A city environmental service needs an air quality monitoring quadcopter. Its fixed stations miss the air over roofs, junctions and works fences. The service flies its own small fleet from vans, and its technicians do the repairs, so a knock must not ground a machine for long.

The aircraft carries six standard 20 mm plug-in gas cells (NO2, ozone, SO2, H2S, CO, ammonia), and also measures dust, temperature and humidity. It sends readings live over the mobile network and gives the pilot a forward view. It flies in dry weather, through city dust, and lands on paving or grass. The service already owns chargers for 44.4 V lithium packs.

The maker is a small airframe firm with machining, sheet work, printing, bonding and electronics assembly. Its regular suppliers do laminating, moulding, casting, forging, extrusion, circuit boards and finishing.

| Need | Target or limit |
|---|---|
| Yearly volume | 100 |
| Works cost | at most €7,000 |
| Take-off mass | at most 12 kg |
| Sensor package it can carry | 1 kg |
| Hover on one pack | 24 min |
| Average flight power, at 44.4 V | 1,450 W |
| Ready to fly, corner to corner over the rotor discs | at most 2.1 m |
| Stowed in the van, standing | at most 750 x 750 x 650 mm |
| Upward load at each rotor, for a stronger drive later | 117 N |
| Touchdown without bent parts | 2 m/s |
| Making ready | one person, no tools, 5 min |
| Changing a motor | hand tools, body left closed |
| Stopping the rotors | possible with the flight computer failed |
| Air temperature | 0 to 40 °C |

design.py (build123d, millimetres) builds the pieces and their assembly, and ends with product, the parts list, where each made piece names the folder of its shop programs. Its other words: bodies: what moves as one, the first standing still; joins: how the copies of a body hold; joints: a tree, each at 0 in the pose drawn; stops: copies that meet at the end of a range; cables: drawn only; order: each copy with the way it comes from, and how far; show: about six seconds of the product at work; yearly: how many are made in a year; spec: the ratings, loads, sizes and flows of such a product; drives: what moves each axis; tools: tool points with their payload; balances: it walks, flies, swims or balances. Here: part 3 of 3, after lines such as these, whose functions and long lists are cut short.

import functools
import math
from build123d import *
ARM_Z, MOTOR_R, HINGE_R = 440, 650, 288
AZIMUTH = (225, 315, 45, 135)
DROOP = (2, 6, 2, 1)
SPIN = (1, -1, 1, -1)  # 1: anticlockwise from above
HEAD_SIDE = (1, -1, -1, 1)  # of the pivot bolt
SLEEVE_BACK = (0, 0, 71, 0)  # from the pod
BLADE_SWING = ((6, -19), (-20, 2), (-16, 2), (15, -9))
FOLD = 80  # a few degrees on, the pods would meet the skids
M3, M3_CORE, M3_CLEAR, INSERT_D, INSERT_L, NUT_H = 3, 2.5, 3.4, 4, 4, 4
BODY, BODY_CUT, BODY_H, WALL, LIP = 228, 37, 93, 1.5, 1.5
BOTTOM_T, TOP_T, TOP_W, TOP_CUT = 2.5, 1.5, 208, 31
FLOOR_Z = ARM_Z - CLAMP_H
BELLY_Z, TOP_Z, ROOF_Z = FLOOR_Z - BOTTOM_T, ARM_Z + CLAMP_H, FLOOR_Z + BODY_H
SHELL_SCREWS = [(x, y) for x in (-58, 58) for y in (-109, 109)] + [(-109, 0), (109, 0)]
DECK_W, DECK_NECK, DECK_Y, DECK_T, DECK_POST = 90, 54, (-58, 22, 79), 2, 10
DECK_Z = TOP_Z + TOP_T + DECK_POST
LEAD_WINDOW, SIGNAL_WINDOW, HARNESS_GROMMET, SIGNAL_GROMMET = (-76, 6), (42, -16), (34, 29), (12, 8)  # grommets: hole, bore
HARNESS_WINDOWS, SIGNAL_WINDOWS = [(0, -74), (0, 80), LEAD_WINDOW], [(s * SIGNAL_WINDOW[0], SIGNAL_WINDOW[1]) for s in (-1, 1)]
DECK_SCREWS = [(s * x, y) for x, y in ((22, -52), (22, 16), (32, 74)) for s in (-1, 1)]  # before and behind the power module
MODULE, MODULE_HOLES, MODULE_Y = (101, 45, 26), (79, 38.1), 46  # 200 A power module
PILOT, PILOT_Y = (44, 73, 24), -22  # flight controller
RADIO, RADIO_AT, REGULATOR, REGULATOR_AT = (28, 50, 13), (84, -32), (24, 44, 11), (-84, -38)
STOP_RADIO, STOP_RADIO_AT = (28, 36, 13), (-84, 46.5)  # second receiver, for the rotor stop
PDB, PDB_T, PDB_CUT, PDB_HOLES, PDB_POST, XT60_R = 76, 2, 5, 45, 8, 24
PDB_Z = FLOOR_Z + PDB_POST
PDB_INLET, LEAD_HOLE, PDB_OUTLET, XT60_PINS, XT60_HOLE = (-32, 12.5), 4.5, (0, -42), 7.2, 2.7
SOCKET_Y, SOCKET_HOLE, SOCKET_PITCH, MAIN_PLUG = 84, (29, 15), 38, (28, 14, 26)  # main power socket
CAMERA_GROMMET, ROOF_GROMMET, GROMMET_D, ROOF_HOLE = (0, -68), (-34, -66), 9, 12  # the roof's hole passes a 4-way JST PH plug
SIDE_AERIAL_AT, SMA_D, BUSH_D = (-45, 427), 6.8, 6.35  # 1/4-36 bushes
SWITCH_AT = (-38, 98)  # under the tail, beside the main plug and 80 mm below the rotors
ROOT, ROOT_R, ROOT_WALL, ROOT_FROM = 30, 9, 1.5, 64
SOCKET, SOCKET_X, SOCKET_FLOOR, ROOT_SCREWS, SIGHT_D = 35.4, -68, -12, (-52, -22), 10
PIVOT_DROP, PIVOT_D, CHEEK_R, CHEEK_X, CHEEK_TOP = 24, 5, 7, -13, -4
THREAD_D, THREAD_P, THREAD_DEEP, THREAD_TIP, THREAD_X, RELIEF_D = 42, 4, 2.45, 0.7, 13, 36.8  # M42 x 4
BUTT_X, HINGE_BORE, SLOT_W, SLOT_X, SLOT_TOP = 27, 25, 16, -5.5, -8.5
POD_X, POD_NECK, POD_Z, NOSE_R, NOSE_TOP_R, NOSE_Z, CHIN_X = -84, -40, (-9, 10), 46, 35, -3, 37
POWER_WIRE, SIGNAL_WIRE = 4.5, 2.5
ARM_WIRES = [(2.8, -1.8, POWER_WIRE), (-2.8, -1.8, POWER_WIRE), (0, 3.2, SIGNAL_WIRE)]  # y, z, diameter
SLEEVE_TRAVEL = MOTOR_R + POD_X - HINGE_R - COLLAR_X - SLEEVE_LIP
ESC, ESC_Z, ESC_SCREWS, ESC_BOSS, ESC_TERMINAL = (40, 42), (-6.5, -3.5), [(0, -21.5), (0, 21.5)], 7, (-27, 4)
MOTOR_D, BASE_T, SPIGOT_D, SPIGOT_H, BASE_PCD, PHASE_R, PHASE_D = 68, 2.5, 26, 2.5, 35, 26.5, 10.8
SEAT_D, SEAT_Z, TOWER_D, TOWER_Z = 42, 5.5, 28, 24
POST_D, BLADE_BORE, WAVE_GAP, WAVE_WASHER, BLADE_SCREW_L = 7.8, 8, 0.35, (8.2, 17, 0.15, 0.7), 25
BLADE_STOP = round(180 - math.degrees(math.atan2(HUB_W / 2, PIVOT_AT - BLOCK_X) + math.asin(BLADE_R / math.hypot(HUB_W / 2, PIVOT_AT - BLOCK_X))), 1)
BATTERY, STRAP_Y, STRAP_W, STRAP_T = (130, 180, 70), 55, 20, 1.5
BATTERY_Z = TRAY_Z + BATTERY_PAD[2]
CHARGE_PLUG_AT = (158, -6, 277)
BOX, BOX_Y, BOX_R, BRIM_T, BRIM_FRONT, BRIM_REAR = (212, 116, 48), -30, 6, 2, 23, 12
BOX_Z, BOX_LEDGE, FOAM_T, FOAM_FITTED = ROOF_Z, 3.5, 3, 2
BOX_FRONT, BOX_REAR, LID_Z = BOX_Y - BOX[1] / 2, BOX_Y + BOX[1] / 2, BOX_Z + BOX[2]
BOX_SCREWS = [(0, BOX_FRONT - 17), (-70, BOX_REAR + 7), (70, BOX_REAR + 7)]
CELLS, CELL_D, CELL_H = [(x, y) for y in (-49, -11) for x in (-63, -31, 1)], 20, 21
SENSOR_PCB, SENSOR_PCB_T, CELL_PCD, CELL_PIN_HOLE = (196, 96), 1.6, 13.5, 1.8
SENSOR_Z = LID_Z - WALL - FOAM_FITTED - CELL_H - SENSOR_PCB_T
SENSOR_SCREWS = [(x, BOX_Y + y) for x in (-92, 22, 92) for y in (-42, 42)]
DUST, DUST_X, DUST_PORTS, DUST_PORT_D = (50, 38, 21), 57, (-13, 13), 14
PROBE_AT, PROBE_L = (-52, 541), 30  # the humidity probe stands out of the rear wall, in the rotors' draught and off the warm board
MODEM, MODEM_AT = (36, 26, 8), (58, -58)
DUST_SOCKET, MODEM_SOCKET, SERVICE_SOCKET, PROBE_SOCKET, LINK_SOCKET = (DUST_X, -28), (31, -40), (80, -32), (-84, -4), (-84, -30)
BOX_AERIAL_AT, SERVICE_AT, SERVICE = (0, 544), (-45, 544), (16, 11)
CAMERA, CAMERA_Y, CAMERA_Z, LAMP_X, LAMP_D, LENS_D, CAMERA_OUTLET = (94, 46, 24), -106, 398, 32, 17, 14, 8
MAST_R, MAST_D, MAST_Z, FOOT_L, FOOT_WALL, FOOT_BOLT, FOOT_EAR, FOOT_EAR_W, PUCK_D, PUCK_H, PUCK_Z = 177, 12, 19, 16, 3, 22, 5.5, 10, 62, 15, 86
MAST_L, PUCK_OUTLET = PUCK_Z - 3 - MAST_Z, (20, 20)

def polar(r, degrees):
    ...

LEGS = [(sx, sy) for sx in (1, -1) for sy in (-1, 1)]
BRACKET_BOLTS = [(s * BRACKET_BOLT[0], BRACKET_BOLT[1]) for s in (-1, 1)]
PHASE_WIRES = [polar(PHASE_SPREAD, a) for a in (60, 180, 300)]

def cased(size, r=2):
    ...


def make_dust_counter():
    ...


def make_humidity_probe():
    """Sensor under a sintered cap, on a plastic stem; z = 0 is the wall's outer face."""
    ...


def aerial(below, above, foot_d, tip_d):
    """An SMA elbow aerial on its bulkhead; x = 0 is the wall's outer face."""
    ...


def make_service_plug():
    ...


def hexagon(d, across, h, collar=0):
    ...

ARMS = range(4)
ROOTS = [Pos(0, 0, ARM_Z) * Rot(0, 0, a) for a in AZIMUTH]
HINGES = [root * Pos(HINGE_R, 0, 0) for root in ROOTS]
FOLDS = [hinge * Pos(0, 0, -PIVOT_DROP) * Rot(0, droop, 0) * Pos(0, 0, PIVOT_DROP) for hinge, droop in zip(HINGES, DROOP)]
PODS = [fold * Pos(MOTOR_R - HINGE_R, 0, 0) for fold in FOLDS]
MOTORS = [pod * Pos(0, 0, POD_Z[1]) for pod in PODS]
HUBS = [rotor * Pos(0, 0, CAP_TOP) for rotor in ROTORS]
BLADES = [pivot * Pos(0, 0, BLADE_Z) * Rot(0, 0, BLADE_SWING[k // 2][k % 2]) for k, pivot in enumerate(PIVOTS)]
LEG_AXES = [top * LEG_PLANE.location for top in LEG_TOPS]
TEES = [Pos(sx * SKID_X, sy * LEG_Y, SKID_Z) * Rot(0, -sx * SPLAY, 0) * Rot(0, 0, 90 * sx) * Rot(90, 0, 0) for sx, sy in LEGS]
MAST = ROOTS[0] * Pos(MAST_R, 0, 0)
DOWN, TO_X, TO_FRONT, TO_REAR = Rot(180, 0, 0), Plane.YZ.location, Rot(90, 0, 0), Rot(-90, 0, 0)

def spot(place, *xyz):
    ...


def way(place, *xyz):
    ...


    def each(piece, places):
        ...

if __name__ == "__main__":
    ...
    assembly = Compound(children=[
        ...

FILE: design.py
        Pos(DUST_X, BOX_REAR - WALL - DUST[1] / 2 - 0.3, SENSOR_Z + SENSOR_PCB_T) * make_dust_counter(),  # Dust counter-1
        Pos(*MODEM_AT, SENSOR_Z + SENSOR_PCB_T) * cased(MODEM),  # Modem-1
        Pos(BOX[0] / 2, *BOX_AERIAL_AT) * aerial(16, 23, 8, 5),  # Modem aerial-1
        Pos(PROBE_AT[0], BOX_REAR, PROBE_AT[1]) * TO_REAR * make_humidity_probe(),  # Humidity probe-1
        Pos(BOX[0] / 2, *SERVICE_AT) * make_service_plug(),  # Service plug-1
        *each(hexagon(BUSH_D, 8, 1.8), [Pos(*SWITCH_AT, FLOOR_Z), Pos(BODY / 2 - WALL, *SIDE_AERIAL_AT) * Rot(0, -90, 0),
                                        Pos(BOX[0] / 2 - WALL, *BOX_AERIAL_AT) * Rot(0, -90, 0), Pos(PROBE_AT[0], BOX_REAR - WALL, PROBE_AT[1]) * TO_FRONT]),  # Panel nut
    ])


# ---------------------------------------------------------------- product

def made(name, material, finish, **more):
    return {name: {"folder": name.lower().replace(" ", "_"), "material": material, "finish": finish, **more}}


def bought(name, what, finish="stainless steel", **more):
    return {name: {"bought": what, "finish": finish, **more}}


def thread(start, end, d=M3, pitch=0.5, male=False):
    return {"male": male, "d": d, "pitch": pitch, "from": list(start), "to": list(end)}


def bush(start, end, male=True):
    return thread(start, end, BUSH_D, 0.706, male)


def copies(name, count, group=0):
    """The names of the group-th run of count copies."""
    return [f"{name}-{group * count + k + 1}" for k in range(count)]


def one(name, i):
    return f"{name}-{i + 1}"


def blade_name(k):
    return one("Blade CCW" if SPIN[k // 2] > 0 else "Blade CW", k // 4 * 2 + k % 2)


def put(names, place=None, toward=(0, 0, 1), travel=40, **more):
    return {"put": [names] if isinstance(names, str) else names, "from": way(place or Pos(), *toward), "travel": travel, **more}


def first(name):
    return {"put": [name]}


def cable(d, colour, *runs):
    """A cable along runs of (body, place, corners); each corner is rounded at 3.5 diameters."""
    spots = [(body, Vector(spot(place, *p))) for body, place, corners in runs for p in corners]
    ways = [(b - a).normalized() for (_, a), (_, b) in zip(spots, spots[1:])]
    through = [(*spots[0], ways[0])]
    for (body, at), a, b in zip(spots[1:], ways, ways[1:]):
        half, r = math.radians(a.get_angle(b)) / 2, 3.5 * d
        middle = (body, at + (b - a).normalized() * r * (1 / math.cos(half) - 1) if half > 0.1 else at, (a + b).normalized())
        through += [(body, at - a * r * math.tan(half), a), middle, (body, at + b * r * math.tan(half), b)] if half > 0.1 else [middle]
    through.append((*spots[-1], ways[-1]))
    return {"d": d, "finish": f"{colour} plastic", "through": [[body, [round(v, 3) for v in at], [round(v, 5) for v in to]] for body, at, to in through]}


def fixed(*points):
    return "frame", Pos(), points


ALU, STRONG_ALU, CARBON, NYLON, ANODISED, GLOSS, BLACK = "aluminium 6061-T6", "aluminium 7075-T6", "carbon fibre", "PA6-GF30", "#26272c anodised aluminium", "#3a3c48 paint", "#222328 plastic"
XP, XN, YP, YN, UP, DN = (1, 0, 0), (-1, 0, 0), (0, 1, 0), (0, -1, 0), (0, 0, 1), (0, 0, -1)
ARM, ROTOR, SLEEVE, FOLD_JOINT = ([f"{word} {i + 1}" for i in ARMS] for word in ("arm", "rotor", "sleeve", "fold"))
BLADE = [f"blade {k // 2 + 1}{'ab'[k % 2]}" for k in range(8)]

pieces = {
    **made("Bottom plate", CARBON, BLACK), **made("Top plate", CARBON, BLACK), **made("Deck", CARBON, BLACK),
    **made("Tray", CARBON, BLACK), **made("Root clamp", ALU, ANODISED), **made("Shell", "PA12", GLOSS),
    **made("Root tube", "aluminium 6063-T6", ANODISED), **made("Hinge root", ALU, "#34353b anodised aluminium"), **made("Hinge knuckle", ALU, "#34353b anodised aluminium"),
    **made("Pivot bush", ALU, "#34353b anodised aluminium"), **made("Cable bush", "acetal (POM)", "black plastic"), **made("Pivot washer", "phosphor bronze", "phosphor bronze"),
    **made("Wire seal", "silicone", "black rubber"), **made("Phase seal", "silicone", "black rubber"), **made("Battery pad", "rubber EPDM", "black rubber"),
    **made("Flange cap", "aluminium 5052-H32", ANODISED), **made("Arm tube", CARBON, BLACK), **made("Lock sleeve", NYLON, "#3c3c44 plastic"),
    **made("Pod housing", ALU, ANODISED), **made("Pod cover", ALU, ANODISED), **made("Pod gasket", "rubber EPDM", "black rubber"), **made("Lamp lens", "resin", "clear"),
    **made("Motor base", ALU, ANODISED), **made("Rotor cap", ALU, "#46454a anodised aluminium"), **made("Motor shaft", "stainless steel 420", "stainless steel"),
    **made("Bearing spacer", ALU, "aluminium"), **made("Shaft washer", "stainless steel 304", "stainless steel"),
    **made("Hub", STRONG_ALU, "#46454a anodised aluminium"), **made("Hub bar", ALU, "#46454a anodised aluminium"), **made("Blade washer", "acetal (POM)", "#8c8a88 plastic"),
    **made("Blade CCW", NYLON, "#7a7575 plastic"), **made("Blade CW", NYLON, "#7a7575 plastic"),
    **made("Leg socket", ALU, ANODISED), **made("Tray clamp", ALU, ANODISED), **made("Skid joint", NYLON, "#34353b plastic"),
    **made("Leg", STRONG_ALU, "#181a22 anodised aluminium"), **made("Skid", STRONG_ALU, "#181a22 anodised aluminium"), **made("Tray rail", ALU, "#181a22 anodised aluminium"), **made("Foam sleeve", "foam", "#737070 rubber"),
    **made("Sensor box", "PA12", "#55545c paint"), **made("Box gasket", "foam", "black rubber"), **made("Cell gasket", "foam", "black rubber"),
    **made("Power board", "FR4", "black plastic"), **made("Sensor board", "FR4", "green plastic"), **made("Camera bracket", "aluminium 5052-H32", ANODISED),
    **made("Mast foot", "PA12", BLACK), **made("Mast strap", "PA12", BLACK), **made("Mast", ALU, "#181a22 anodised aluminium"), **made("Antenna seat", "PA12", BLACK),

    **bought("Stator", "frameless outer-rotor motor 60 x 14, 24N28P, 170 rpm/V, 44.4 V 1600 W", "copper", material="copper", grams=165),
    **bought("Magnet ring", "frameless outer-rotor motor 60 x 14, 24N28P, 170 rpm/V, 44.4 V 1600 W", "#26272c paint", material="steel", grams=92),
    **bought("Speed controller", "potted FOC speed controller 60 A, 5 to 14 cells, 100 V switches, isolated input, with position lamp", "#1f5c34 plastic", grams=45),
    **bought("Phase plug", "keyed three-pole bullet plug 60 A", "#e8b53a plastic", grams=3),
    **bought("Thermal pad", "silicone thermal pad 30 x 30 x 1.5", "#8fa3b8 rubber", material="silicone"),
    **bought("Preload spring", "bearing preload wave spring 18.4 x 21.6 x 0.35, free height 1.1", material="stainless spring steel 301", flexible=True),
    **bought("Wave washer", "wave spring washer 8.2 x 17 x 0.15, free height 0.7", material="stainless spring steel 301", flexible=True),
    **bought("Bearing outer ring", "BEARING 6900"), **bought("Bearing inner ring", "BEARING 6900"),
    **bought("Shim", "precision shim ring 10 x 13 x 1", material="stainless steel 304"),
    **bought("Blade screw", f"ISO4762 M4x{BLADE_SCREW_L}"), **bought("Tube pin", "ISO2338 3x6"),
    **bought("O-ring", "ORING 33.5x1.8", "black rubber"), **bought("Spring washer", "conical spring washer DIN 6796 M5", material="stainless spring steel 301"),
    **bought("Pivot bolt", "ISO7380 M5x55"), **bought("Pivot nut", "ISO7040 M5"), **bought("Shaft screw", "ISO7380 M4x8"),
    **bought("Insert", "INSERT M3x4", "brass"), **bought("Root screw", "ISO7380 M2.5x5"),
    **{k: v for name in ("Clamp", "Pinch", "Tray", "Skid", "Belly", "Mast", "Board", "Module") for k, v in bought(f"{name} nut", "ISO10511 M3").items()},
    **{k: v for name, length in (("Clamp bolt", 55), ("Socket bolt", 8), ("Belly bolt", 12), ("Pinch bolt", 20), ("Tray bolt", 25), ("Skid bolt", 16), ("Mast bolt", 16),
                                 ("Cover screw", 8), ("Motor screw", 8), ("Hub screw", 8), ("Pod screw", 12))
       for k, v in bought(name, f"ISO4762 M3x{length}").items()},
    **{k: v for name, length in (("Lock screw", 5), ("Cap screw", 6), ("Board bolt", 20), ("Standoff screw", 6), ("Deck screw", 6), ("Camera screw", 6),
                                 ("Sensor board screw", 6), ("Shell screw", 8), ("Box screw", 6), ("Module screw", 10), ("Controller screw", 8))
       for k, v in bought(name, f"ISO7380 M3x{length}").items()},
    **bought("Board spacer", "nylon spacer 6 x 3.2 x 8", "white plastic", material="PA6"),
    **bought("Deck standoff", "aluminium hexagon standoff M3 x 10", "aluminium", material=ALU, threads=[thread((0, 0, 0), (0, 0, DECK_POST))]),
    **bought("End cap", "ribbed rubber plug for 16 x 1 tube", "black rubber", material="rubber"),
    **bought("Battery", "semi-solid lithium battery 12S 44.4 V 16.5 Ah 10C, 4.2 V per cell when full, with protection and thermistor", "#a9a5a5 plastic", grams=2930),
    **bought("Battery end", "semi-solid lithium battery 12S 44.4 V 16.5 Ah 10C, 4.2 V per cell when full, with protection and thermistor", "#1c2233 plastic", grams=4),

    **bought("Battery strap", "hook-and-loop strap 20 mm", "black fabric", material="fabric", grams=12),
    **bought("Charge plug", "XT90 plug on the charging lead", "#e8b53a plastic", grams=8),
    **bought("Power socket", "anti-spark panel socket, 8 mm contacts, 150 A, 60 V", "#e8b53a plastic", grams=22),
    **bought("Battery plug", "anti-spark plug, 8 mm contacts, 150 A, 60 V", "#e8b53a plastic", grams=18),
    **bought("Arm plug", "XT60PW board socket with its XT60 plug, 60 A", "#e8b53a plastic", grams=8),
    **bought("Power module", "power module 14S 200 A with two separately regulated 5.2 V 3 A outputs", "#3b3d42 paint", grams=151),
    **bought("Flight controller", "cased flight controller 5 V 3 W with three isolated inertial sensors", "#4a4d55 paint", grams=60),
    **bought("Damping pad", "self-adhesive damping foam pad 3 mm", "#d8d8d8 rubber", material="foam", grams=1),
    **bought("Radio receiver", "control and video radio 2.4 GHz, 12 V 3 W", "#30323a plastic", grams=35),
    **bought("Regulator", "step-down regulator, 20 to 100 V in, 12 V 3 A out", "#2d4f9e plastic", grams=22),
    **bought("Stop receiver", "radio stop receiver 868 MHz with latching contact, inner aerial and own lithium cell, with its hand-held sender", "#30323a plastic", grams=40),
    **bought("Radio aerial", "2.4 GHz elbow aerial on an SMA bulkhead", "#45464a plastic", grams=9, threads=[bush((0, 0, 0), (-6, 0, 0))]),
    **bought("Modem aerial", "LTE elbow aerial on an SMA bulkhead", "black plastic", grams=8, threads=[bush((0, 0, 0), (-6, 0, 0))]),
    **bought("Arming button", "latching panel push button switch 5 V, 1/4-36 bush", "red plastic", grams=3, threads=[bush((0, 0, 0), (0, 0, -6))]),
    **bought("Panel nut", "panel nut 1/4-36", "brass", material="brass C360", threads=[bush((0, 0, 0), (0, 0, 1.8), False)]),
    **bought("Belly grommet", "push-in rubber grommet 5 x 9 x 2.5", "black rubber", material="rubber"),
    **bought("Roof grommet", "slit push-in rubber grommet 5 x 12 x 1.5", "black rubber", material="rubber"),
    **bought("Harness grommet", "push-in rubber grommet 29 x 34 x 1.5", "black rubber", material="rubber"),
    **bought("Signal grommet", "push-in rubber grommet 8 x 12 x 1.5", "black rubber", material="rubber"),
    **bought("Camera", "pilot's camera with two lamps, 12 V 6 W", "#2b2d36 plastic", grams=75, threads=[thread((x, 0, 0), (x, -6, 0)) for x, _ in BRACKET_BOLTS]),
    **bought("Camera lamp", "pilot's camera with two lamps, 12 V 6 W", "#f2f0e8 plastic", grams=2),
    **bought("Satellite antenna", "GNSS receiver with compass, 5 V 0.5 W", "white plastic", grams=40),
    **bought("Gas cell", "20 mm three-electrode electrochemical gas sensor (4-series) with socket", "#2a2326 plastic", grams=12),
    **bought("Humidity probe", "SHT31 humidity and temperature probe 3.3 V, 1/4-36 bush", "white plastic", grams=5, threads=[bush((0, 0, 0), (0, 0, -6))]),
    **bought("Dust counter", "optical dust counter with fan, 5 V 0.5 W", "#3f6fb5 paint", grams=42),
    **bought("Modem", "cased LTE modem 5 V 2 W, with a 3.3 V serial port", "steel", grams=14),
    **bought("Service plug", "4-pole 3.81 mm terminal plug in its panel header", "#7fc48a plastic", grams=5),
}

bodies, joins, joints, stops, drives, order, cables = {"frame": []}, [], [], [], [], [], []
plate_grommets = copies("Harness grommet", len(HARNESS_WINDOWS)) + copies("Signal grommet", len(SIGNAL_WINDOWS))

for i in ARMS:
    bodies[ARM[i]] = [*[one(name, i) for name in ("Hinge knuckle", "Cable bush", "Arm tube", "Pod housing", "Wire seal", "Phase seal", "Lamp lens", "Pod gasket", "Pod cover", "Speed controller",
                                                  "Thermal pad", "Motor base", "Stator", "Phase plug", "Preload spring")],
                      *[copy for name in ("Lock screw", "Cover screw", "Motor screw") for copy in copies(name, 4, i)],
                      *[copy for name in ("Tube pin", "Pod screw", "Controller screw", "Bearing outer ring") for copy in copies(name, 2, i)]]
    bodies[SLEEVE[i]] = [one("Lock sleeve", i), one("O-ring", i)]
    bodies[ROTOR[i]] = [*[one(name, i) for name in ("Rotor cap", "Magnet ring", "Motor shaft", "Shim", "Bearing spacer", "Shaft washer", "Shaft screw", "Hub", "Hub bar")],
                        *copies("Bearing inner ring", 2, i), *copies("Hub screw", 4, i), *copies("Blade screw", 2, i), *copies("Blade washer", 4, i), *copies("Wave washer", 2, i)]
    joins += [[one(a, i), one(b, i), how] for a, b, how in (
        ("Root tube", "Hinge root", "glue"), ("Arm tube", "Hinge knuckle", "glue"), ("Pod housing", "Arm tube", "clamp"), ("Lamp lens", "Pod housing", "glue"), ("Thermal pad", "Pod cover", "glue"),
        ("Cable bush", "Hinge knuckle", "press"), ("Wire seal", "Pod housing", "press"), ("Phase seal", "Pod housing", "press"),
        ("Stator", "Motor base", "glue"), ("Phase plug", "Motor base", "glue"), ("Magnet ring", "Rotor cap", "glue"), ("Motor shaft", "Rotor cap", "press"))]
    joins += [[one("Bearing outer ring", 2 * i), one("Motor base", i), "press"], *[[pin, one("Hinge knuckle", i), "press"] for pin in copies("Tube pin", 2, i)]]
    joins += [[one("Arm plug", i), "Power board-1", "solder"]]  # only the socket is soldered, the plug in it pulls out
    locked = SLEEVE_BACK[i] - SLEEVE_TRAVEL
    joints += [
        {"name": FOLD_JOINT[i], "type": "hinge", "on": "frame", "moves": ARM[i], "at": spot(HINGES[i], 0, 0, -PIVOT_DROP), "axis": way(HINGES[i], *YP),
         "range": [-DROOP[i], FOLD - DROOP[i]], "holds_by": [one("Pivot washer", 2 * i), one("Hinge knuckle", i)]},
        # The sleeve slides loose along the tube, then screws 14 mm onto the hinge root and locks the fold; one turn-slide for both
        {"name": SLEEVE[i], "type": "turn-slide", "on": ARM[i], "moves": SLEEVE[i], "at": spot(PODS[i], POD_X - SLEEVE_BACK[i], 0, 0), "axis": way(PODS[i], *XP),
         "range": [locked, SLEEVE_BACK[i]], "after": {FOLD_JOINT[i]: -DROOP[i]}, "holds_by": "hand"},
        {"name": ROTOR[i], "type": "hinge", "on": ARM[i], "moves": ROTOR[i], "at": spot(MOTORS[i], 0, 0, TOWER_Z / 2), "axis": way(MOTORS[i], *UP)}]
    stops += [{"joint": FOLD_JOINT[i], "at": at, "between": [one("Hinge knuckle", i), one("Hinge root", i)]} for at in (-DROOP[i], FOLD - DROOP[i])]
    stops += [{"joint": f"{SLEEVE[i]}.slide", "at": at, "between": [one("Lock sleeve", i), one(other, i)]} for at, other in ((locked, "Hinge knuckle"), (SLEEVE_BACK[i], "Pod housing"))]
    # 170 rpm/V gives 0.056 N m/A: 1.2 N m at 21 A, 2.5 N m at 45 A. Hover takes 29 N and 0.8 N m at 3,750 rpm; 6,000 rpm gives 73 N and takes 2 N m
    drives += [{"joint": ROTOR[i], "by": [one("Stator", i), one("Magnet ring", i)], "rated": 1.2, "peak": 2.5, "speed": 36000}]
    for k in (2 * i, 2 * i + 1):
        swing = BLADE_SWING[i][k % 2]
        bodies[BLADE[k]] = [blade_name(k)]
        joints += [{"name": BLADE[k], "type": "hinge", "on": ROTOR[i], "moves": BLADE[k], "at": spot(BLADES[k], 0, 0, 0), "axis": way(BLADES[k], *UP),
                    "range": [-BLADE_STOP - swing, BLADE_STOP - swing], "holds_by": [one("Blade washer", 2 * k), blade_name(k)]}]
        stops += [{"joint": BLADE[k], "at": s * BLADE_STOP - swing, "between": [blade_name(k), one("Hub", i)]} for s in (-1, 1)]

for k in range(4):
    joins += [[one(name, k), one("Leg", k), "clamp"] for name in ("Leg socket", "Tray clamp")]
    joins += [[half, one("Leg", k), "clamp"] for half in copies("Skid joint", 2, k)]  # the same two bolts clamp the skid
    joins += [[one(name, k), one("Skid", k // 2), "press"] for name in ("Foam sleeve", "End cap")]
# The knurled inserts are melted in, the gas cells plug into soldered sockets, and the straps close by hook and loop
joins += [[one("Insert", k), "Shell-1" if k < len(SHELL_SCREWS + BOX_SCREWS) else "Sensor box-1", "press"] for k in range(len(SHELL_SCREWS + BOX_SCREWS + SENSOR_SCREWS))]
joins += [[cell, "Sensor board-1", "solder"] for cell in copies("Gas cell", len(CELLS))]
joins += [[half, "Root tube-1", "clamp"] for half in ("Mast foot-1", "Mast strap-1")]
joins += [[ring, "Top plate-1", "snap"] for ring in plate_grommets]
joins += [[end, "Battery-1", "glue"] for end in copies("Battery end", 2)]
joins += [[strap, held, "tie"] for strap in copies("Battery strap", 2) for held in ("Battery-1", "Tray-1")]
joins += [[f"{a}-1", f"{b}-1", how] for a, b, how in (
    ("Battery pad", "Tray", "glue"), ("Damping pad", "Deck", "glue"), ("Flight controller", "Damping pad", "glue"), ("Radio receiver", "Top plate", "glue"), ("Regulator", "Top plate", "glue"), ("Stop receiver", "Top plate", "glue"),
    ("Mast", "Mast foot", "glue"), ("Antenna seat", "Mast", "glue"), ("Satellite antenna", "Antenna seat", "glue"),
    ("Cell gasket", "Sensor box", "glue"), ("Box gasket", "Sensor box", "glue"), ("Dust counter", "Sensor board", "glue"), ("Modem", "Sensor board", "glue"),
    ("Service plug", "Sensor box", "glue"),  # only its header is glued
    ("Battery plug", "Power socket", "press"),  # its spring contacts hold it, and a hand pulls it
    ("Belly grommet", "Bottom plate", "snap"), ("Roof grommet", "Shell", "snap"))]

# Order of assembly: motors, pods and arms on the bench; then the frame, the shell, the landing gear, the sensor box, the propellers, and the battery last
for i in ARMS:
    n, pod, hinge = i + 1, PODS[i], HINGES[i]
    rings = lambda k: [one("Bearing outer ring", 2 * i + k), one("Bearing inner ring", 2 * i + k)]
    order += [
        {"group": f"bell {n}", "steps": [first(one("Rotor cap", i)), put(one("Magnet ring", i), pod, DN), put(one("Motor shaft", i), pod), put(one("Shim", i), pod, DN)]},
        {"group": f"motor {n}", "steps": [first(one("Motor base", i)), put(rings(0), pod, DN), put(one("Bearing spacer", i), pod), put(one("Preload spring", i), pod), put(rings(1), pod),
                                          put([one("Stator", i), one("Phase plug", i)], pod), put(f"@bell {n}", pod), put(one("Shaft washer", i), pod, DN), put(one("Shaft screw", i), pod, DN)]},
        {"group": f"cover {n}", "steps": [first(one("Pod cover", i)), put([one("Thermal pad", i), one("Pod gasket", i)], pod)]},
        {"group": f"pod {n}", "steps": [first(one("Pod housing", i)), put(one("Phase seal", i), pod), put(f"@motor {n}", pod), put(copies("Motor screw", 4, i), pod, DN), put(one("Lamp lens", i), pod, XP)]},
        {"group": f"lock {n}", "steps": [first(one("Lock sleeve", i)), put(one("O-ring", i), pod, XN, 60)]},
        {"group": f"boom {n}", "steps": [first(one("Hinge knuckle", i)), put(one("Cable bush", i), pod, XP), put(one("Arm tube", i), pod, XP, 50), put(copies("Tube pin", 2, i), pod, DN),
                                         put(f"@lock {n}", pod, XP, 200), put(f"@pod {n}", pod, XP, 60), put(copies("Lock screw", 2, 2 * i), pod, YN),
                                         put(copies("Lock screw", 2, 2 * i + 1), pod, YP), put(copies("Pod screw", 2, i), pod, YP)]},
        {"group": f"limb {n}", "steps": [first(one("Hinge root", i)), put(one("Root tube", i), hinge, XN, 70),
                                         *[put(copies("Root screw", 2, 3 * i + k), hinge, side) for k, side in enumerate((UP, YN, YP))],
                                         put(one("Flange cap", i)), put(copies("Cap screw", 2, i)), put(f"@boom {n}", hinge, XP, 60), put(copies("Pivot washer", 2, i), hinge, DN),
                                         put(one("Pivot bush", i), hinge, YP), put(one("Spring washer", i), hinge, YN),
                                         put(one("Pivot bolt", i), hinge, (0, HEAD_SIDE[i], 0), 70), put(one("Pivot nut", i), hinge, (0, -HEAD_SIDE[i], 0)),
                                         # The harness is pushed through from the root, bare ends first, into the open pod, and wired there
                                         {"put": [one("Wire seal", i)], "path": [way(pod, 8, 0, 0), way(pod, 0, 0, -40)]}, put(one("Speed controller", i), pod, DN),
                                         put(copies("Controller screw", 2, i), pod, DN), put(f"@cover {n}", pod, DN), put(copies("Cover screw", 4, i), pod, DN)]}]
order += [
    {"group": "distributor", "steps": [first("Power board-1"), put(copies("Arm plug", 4))]},
    {"group": "upper deck", "steps": [first("Deck-1"), put("Power module-1"), put(copies("Module screw", 4)), put(copies("Module nut", 4), toward=DN)]},
    {"group": "lid", "steps": [first("Top plate-1"), put(plate_grommets), put(copies("Deck standoff", len(DECK_SCREWS))), put(copies("Standoff screw", len(DECK_SCREWS)), toward=DN)]},
    {"group": "hood", "steps": [first("Shell-1"), put(copies("Insert", 6), toward=DN), put(copies("Insert", 3, 2)), put("Roof grommet-1"),
                                put("Radio aerial-1", toward=XP), put("Panel nut-2", toward=XN)]},
    {"group": "sensors", "steps": [first("Sensor board-1"), put(copies("Gas cell", len(CELLS))), put("Dust counter-1"), put("Modem-1")]},
    {"group": "box", "steps": [first("Sensor box-1"), put([one("Insert", k) for k in range(9, 15)], toward=DN, travel=60), put("Cell gasket-1", toward=DN, travel=60),
                               put("Modem aerial-1", toward=XP), put("Panel nut-3", toward=XN), put("Service plug-1", toward=XP), put("Humidity probe-1", toward=YP), put("Panel nut-4", toward=YN),
                               {"put": ["@sensors"], "path": [[0, 0, -3], [0, -BOX_LEDGE - 0.3, 0], [0, 0, -60]]},
                               put(copies("Sensor board screw", 6), toward=DN), put("Box gasket-1", toward=DN)]},
    {"group": "eye", "steps": [first("Camera bracket-1"), put(["Camera-1", *copies("Camera lamp", 2)], toward=YN), put(copies("Camera screw", 2), toward=YP)]},
    first("Bottom plate-1"), put(copies("Leg socket", 4), toward=DN), put(copies("Socket bolt", 16)), put("Arming button-1", toward=DN), put("Panel nut-1"),
    put("Power socket-1", toward=DN), put("@eye", toward=DN), put(copies("Belly bolt", 4)), put(copies("Belly nut", 4), toward=DN), put("Belly grommet-1"),
    put(copies("Board bolt", 4), toward=DN), put(copies("Board spacer", 4)), put("@distributor"), put(copies("Board nut", 4)),
    put(copies("Root clamp", 8)), *[put(f"@limb {i + 1}", travel=60) for i in ARMS], put(copies("Root clamp", 8, 1)), put("@lid"),
    put(copies("Clamp bolt", 16), travel=70), put(copies("Clamp nut", 16), toward=DN, travel=10), put("@upper deck"), put(copies("Deck screw", len(DECK_SCREWS))),
    put("Damping pad-1"), put("Flight controller-1"), put(["Radio receiver-1", "Regulator-1", "Stop receiver-1"]), put("@hood", travel=110), put(copies("Shell screw", 6), toward=DN, travel=15)]
for k in range(4):
    sx, sy = LEGS[k]
    pinches = lambda name: copies(name, 2, k) + copies(name, 2, k + 4)
    order += [put(one("Leg", k), LEG_AXES[k], travel=80), put(one("Tray clamp", k), LEG_AXES[k], travel=300), put(pinches("Pinch bolt"), toward=(0, sy, 0), travel=120),
              {"put": pinches("Pinch nut"), "path": [[0, -12 * sy, 0], [120 * sx, 0, 0]]}]
order += [put(copies("Tray rail", 2), toward=YN, travel=130), put("Tray-1", toward=YN, travel=250), put(copies("Tray bolt", 4), toward=DN),
          *[{"put": [one("Tray nut", k)], "path": [[0, 0, 6.5], [-20 * sx, 0, 0], [0, 150 * sy, 0]]} for k, (sx, sy) in enumerate(LEGS)]]
for k in range(4):
    order += [put(one("Skid joint", 2 * k), TEES[k])]
for s in (0, 1):
    order += [put(one("Skid", s), TEES[2 * s], DN)]
for k in range(4):
    order += [put(one("Skid joint", 2 * k + 1), TEES[k], DN), put(copies("Skid bolt", 2, k), TEES[k]), put(copies("Skid nut", 2, k), TEES[k], DN),
              put(one("Foam sleeve", k), toward=(0, LEGS[k][1], 0), travel=160), put(one("End cap", k), toward=(0, LEGS[k][1], 0))]
order += [put("Mast foot-1"), put("Mast strap-1", toward=DN), put(copies("Mast bolt", 2)), put(copies("Mast nut", 2), toward=DN), put("Mast-1"), put("Antenna seat-1"),
          put("Satellite antenna-1"), put("@box"), put(copies("Box screw", 3), travel=60)]
for i in ARMS:
    hub, pair = HUBS[i], (2 * i, 2 * i + 1)
    order += [put(one("Hub", i), hub), put(copies("Hub screw", 4, i), hub), put(copies("Wave washer", 2, i), hub), put([one("Blade washer", 2 * k) for k in pair], hub),
              put([blade_name(k) for k in pair], hub), put([one("Blade washer", 2 * k + 1) for k in pair], hub), put(one("Hub bar", i), hub), put(copies("Blade screw", 2, i), hub)]
order += [put("Battery pad-1", toward=YP, travel=240), put(["Battery-1", *copies("Battery end", 2)], toward=YP, travel=240), {"put": copies("Battery strap", 2), "in_place": "tied"},
          put("Charge plug-1", toward=XP), put("Battery plug-1", toward=DN, travel=20)]  # both plugs come on the battery's leads

# Rails and leads; the thin leads have several cores in one jacket
# 44.4 V, 33 A in hover, 145 A at full throttle: battery (its protection trips on overload) -> anti-spark plug (main disconnect) -> power module -> power board, 8 AWG
#   each speed controller, 36 A at most: XT60 on the power board, two 12 AWG wires in the arm, screw terminals; each stator: its plug, in the controller's socket
#   the controllers brake into the battery, and let the rotors coast once the rail passes 54 V; the power board's diode clips only short spikes
# 12 V, 1 A: power board (2 A fuse, which breaks 1,000 A at 58 V) -> regulator -> radio receiver, and camera with its lamps
# 5.2 V, 3 A: power module, first output -> flight controller -> satellite antenna, and charge for the stop receiver's own cell
# 5.2 V, 3 A: power module, second output -> sensor board (1.5 A fuse) -> dust counter, modem, and 3.3 V for logic, gas cells and humidity probe
# Signals: a lead from the flight controller to each speed controller, which needs no encoder and has no brake. The four isolated inputs have a
#   common return through the contacts of the arming button and the stop receiver, in series: either one, opened, cuts all four drives, whatever
#   the flight controller does
BATTERY_TOP, PILOT_Z, PDB_TOP = BATTERY_Z + BATTERY[2], DECK_Z + DECK_T + 3, PDB_Z + PDB_T
MODULE_Z, SENSOR_TOP, PLATE_TOP = DECK_Z + DECK_T + 17, SENSOR_Z + SENSOR_PCB_T, TOP_Z + TOP_T
for s, colour in ((1, "red"), (-1, "black")):
    x, z, pad = s * MAIN_PLUG[0] / 4, MODULE_Z - 4 - 4 * s, (PDB_INLET[0], -s * PDB_INLET[1])
    down, (px, py, pz) = (LEAD_WINDOW[0] - 3 + 4 * s, LEAD_WINDOW[1] - 2 - 6 * s), CHARGE_PLUG_AT
    cables += [
        # The battery's lead has a loop, so that its plug can be pulled
        cable(6, colour, fixed((x, BATTERY[1] / 2, BATTERY_TOP - 6), (x, 125, BATTERY_TOP - 6), (x, 125, 350), (x, SOCKET_Y, 362), (x, SOCKET_Y, BELLY_Z - 3 - MAIN_PLUG[2]))),
        cable(6, colour, fixed((x, SOCKET_Y, BELLY_Z + 16), (x, SOCKET_Y, z), (76, SOCKET_Y, z), (76, MODULE_Y - 5, z), (MODULE[0] / 2, MODULE_Y - 5, z))),
        cable(6, colour, fixed((-MODULE[0] / 2, down[1] + 43, MODULE_Z + 3), (down[0], down[1] + 43, MODULE_Z + 3), (*down, MODULE_Z + 3), (*down, PDB_TOP + 22),
                               (*pad, PDB_TOP + 22), (*pad, PDB_TOP))),
        cable(POWER_WIRE, colour, fixed((30, py - 6 - 3 * s, BATTERY_TOP), (54, py - 6 - 3 * s, BATTERY_TOP + 20 - 2 * s), (106, py - 5 * s, pz), (px - 10, py - 5 * s, pz)))]


def through_arm(i, wire, turn):
    """A wire lies in a loose coil in the root tube: 45 mm of slack, of which the fold takes 35."""
    y, z, _ = wire
    terminal = math.copysign(ESC_TERMINAL[1], y) if y else 0
    coil = [(ROOT_FROM + 22 + 15 * k, *polar(9.5, turn + 90 * k)) for k in range(12)]
    return (("frame", ROOTS[i], [*coil, (HINGE_R + SOCKET_FLOOR, y, z)]), (ARM[i], FOLDS[i], [(BUTT_X - 4, y, z)]),
            (ARM[i], PODS[i], [(POD_NECK - 28, y, z), (POD_NECK + 6, y, z), (ESC_TERMINAL[0] + 2, terminal, z)]))


def service_loop(side):
    (x0, y0), (x1, y1), z = ROOF_GROMMET, LINK_SOCKET, ROOF_Z + 8.5
    return [(x0 + side, y0, PILOT_Z + 18), (x0 + side, y0, z), (x0 + side, 10 + side, z), (x1 - side, 10 + side, z), (x1 - side, y1, z), (x1 - side, y1, SENSOR_Z - 6)]


for i in ARMS:
    for wire, s, turn, colour in zip(ARM_WIRES, (1, -1), (315, 225), ("red", "black")):
        cables += [cable(POWER_WIRE, colour, ("frame", ROOTS[i], [(r, s * XT60_PINS / 2, PDB_TOP + 4 - ARM_Z) for r in (XT60_R + 26, ROOT_FROM)]), *through_arm(i, wire, turn))]
    sx, sy = (round(v) for v in polar(1.4, AZIMUTH[i]))
    x, y = sx * SIGNAL_WINDOW[0], SIGNAL_WINDOW[1] + 2 * sy
    cables += [cable(SIGNAL_WIRE, "white", fixed((sx * PILOT[0] / 2, y, PILOT_Z + 6), (x, y, PILOT_Z + 6), (x, y, ARM_Z - 3)),
                     ("frame", ROOTS[i], [(ROOT_FROM - 8, 0, 4)]), *through_arm(i, ARM_WIRES[2], 45))]
    cables += [cable(POWER_WIRE, "black", (ARM[i], MOTORS[i], [(PHASE_R + x, y, z) for z in (BASE_T - 3, SEAT_Z - 2)])) for x, y in PHASE_WIRES]
(radio_x, radio_y), (regulator_x, regulator_y), lead_z = RADIO_AT, REGULATOR_AT, PLATE_TOP + 6
cables += [
    # Power module to flight controller; power board to regulator; regulator to radio and camera; radio to flight controller, aerial and camera
    cable(2.5, "red", fixed((-10, MODULE_Y - 15, MODULE_Z + 4), (-10, PILOT_Y + 19.5, PILOT_Z + 20))),
    cable(2.5, "red", fixed((*PDB_OUTLET, PDB_TOP + 6), (*PDB_OUTLET, 448), (-8, -69, 448), (-8, -69, lead_z), (-50, -46, lead_z), (regulator_x + REGULATOR[0] / 2, -46, lead_z))),
    cable(2.5, "red", fixed((regulator_x, regulator_y - REGULATOR[1] / 2, lead_z), (regulator_x, -84, lead_z), (radio_x, -84, lead_z), (radio_x, radio_y - RADIO[1] / 2, lead_z))),
    cable(2.5, "white", fixed((radio_x - RADIO[0] / 2, -42, lead_z + 2), (52, -42, lead_z + 2), (38, -42, PILOT_Z + 7), (PILOT[0] / 2, -42, PILOT_Z + 7))),
    # The aerial's lead has a loop of 140 mm, so that the shell lifts clear before it is unplugged
    cable(1.5, "black", fixed((radio_x + 6, radio_y + RADIO[1] / 2, lead_z), (radio_x + 6, 52, lead_z), (108, 52, lead_z), (108, -22, lead_z), (108, -22, 452),
                              (98, SIDE_AERIAL_AT[0], 440), (98, *SIDE_AERIAL_AT), (BODY / 2 - 6, *SIDE_AERIAL_AT))),
    *[cable(2.2, colour, fixed((x, -54, lead_z + 3), (s * 52, -54, lead_z + 3), (s * 6, -77, lead_z + 3), (s * 1.2, CAMERA_GROMMET[1], 440),
                               (s * 1.2, CAMERA_GROMMET[1], CAMERA_Z), (s * 1.2, CAMERA_Y + CAMERA_OUTLET, CAMERA_Z)))
      for s, colour, x in ((1, "black", radio_x - RADIO[0] / 2), (-1, "red", regulator_x + REGULATOR[0] / 2))],
    # Satellite antenna: down the mast and in through the arm's arch
    cable(3, "black", ("frame", MAST, [(*PUCK_OUTLET, PUCK_Z - 1), (*PUCK_OUTLET, PUCK_Z - 9), (6, 8, PUCK_Z - 28), (2, 13, 24), (-25, 0, 18), (-49, 0, 18), (-49, 0, 46)]),
          fixed((-42, -50, PILOT_Z + 9), (-PILOT[0] / 2, -50, PILOT_Z + 9))),
    cable(2, "white", fixed((*SWITCH_AT, BELLY_Z + 14), (*SWITCH_AT, 446), (-4, 91, 446), (-4, 91, PILOT_Z + 28), (-13, PILOT_Y + 28.5, PILOT_Z + 28), (-13, PILOT_Y + 28.5, PILOT_Z + 12))),
    # Stop receiver: its contact joins the button's return at the flight controller's plug
    cable(2, "white", fixed((STOP_RADIO_AT[0] + STOP_RADIO[0] / 2, 32, lead_z), (-57, 32, lead_z), (-42, 5, PILOT_Z + 9), (-PILOT[0] / 2, 5, PILOT_Z + 9))),
    # Sensor box: supply and data end in one plug, after a loop of 160 mm on the roof; it is plugged with the box held up, and slides back when the shell is lifted
    cable(2, "red", fixed((ROOF_GROMMET[0] - 1.1, MODULE_Y - 15, PILOT_Z + 18), *service_loop(-1.1))),
    cable(2, "grey", fixed((-16, PILOT_Y - 12, PILOT_Z + 18), (ROOF_GROMMET[0] + 1.1, PILOT_Y - 12, PILOT_Z + 18), *service_loop(1.1))),
    # Humidity probe, dust counter, modem, aerial, service plug
    cable(1.5, "grey", fixed((PROBE_AT[0], BOX_REAR - 6, PROBE_AT[1]), (PROBE_AT[0], 10, PROBE_AT[1]), (-74, 10, SENSOR_TOP + 13), (*PROBE_SOCKET, SENSOR_TOP + 13), (*PROBE_SOCKET, SENSOR_TOP + 5))),
    cable(2, "grey", fixed((DUST_X, BOX_REAR - WALL - DUST[1] - 0.3, SENSOR_TOP + 14), (*DUST_SOCKET, SENSOR_TOP + 14), (*DUST_SOCKET, SENSOR_TOP + 5))),
    cable(2, "grey", fixed((MODEM_AT[0] - MODEM[0] / 2, MODEM_AT[1], SENSOR_TOP + 5), *[(MODEM_SOCKET[0], MODEM_AT[1], SENSOR_TOP + z) for z in (5, 20)],
                           *[(*MODEM_SOCKET, SENSOR_TOP + z) for z in (20, 5)])),
    cable(1.5, "black", fixed((MODEM_AT[0] + MODEM[0] / 2, MODEM_AT[1], SENSOR_TOP + 5), (87, MODEM_AT[1], SENSOR_TOP + 5), (89, *BOX_AERIAL_AT), (BOX[0] / 2 - 6, *BOX_AERIAL_AT))),
    cable(2, "grey", fixed((BOX[0] / 2 - 6, *SERVICE_AT), (92.5, *SERVICE_AT), (92.5, -15, SENSOR_TOP + 15), (76, -15, SENSOR_TOP + 15),
                           (*SERVICE_SOCKET, SENSOR_TOP + 15), (*SERVICE_SOCKET, SENSOR_TOP + 5)))]

product = {
    "name": "Air quality monitoring quadcopter", "yearly": 100, "balances": True,
    "pieces": pieces, "bodies": bodies, "joins": joins, "joints": joints, "stops": stops, "drives": drives, "cables": cables, "order": order,
    "tools": [{"on": "Sensor box-1", "at": [0, BOX_Y, LID_Z], "payload_kg": 1}],
    "spec": {"grams": 10800, "volts": 44.4, "watts": 1450, "run_hours": 0.4,
             "loads": [{"on": "Hub-1", "newtons": 117, "way": way(HUBS[0], *UP)}]},
    "show": [{"move": {FOLD_JOINT[i]: 45 - DROOP[i] for i in ARMS}, "seconds": 1},
             {"move": {FOLD_JOINT[i]: -DROOP[i] for i in ARMS}, "seconds": 1},
             {"move": {f"{SLEEVE[i]}.slide": SLEEVE_BACK[i] - SLEEVE_TRAVEL + BUTT_X - THREAD_X for i in ARMS}, "seconds": 0.8},
             {"move": {**{f"{SLEEVE[i]}.slide": SLEEVE_BACK[i] - SLEEVE_TRAVEL for i in ARMS}, **{f"{SLEEVE[i]}.turn": -360 * (BUTT_X - THREAD_X) / THREAD_P for i in ARMS}}, "seconds": 0.8},
             {"move": {**{BLADE[k]: -BLADE_SWING[k // 2][k % 2] for k in range(8)}, **{ROTOR[i]: 180 * SPIN[i] for i in ARMS}}, "seconds": 0.7},
             {"move": {ROTOR[i]: 2160 * SPIN[i] for i in ARMS}, "seconds": 2.5, "steady": True}],
}
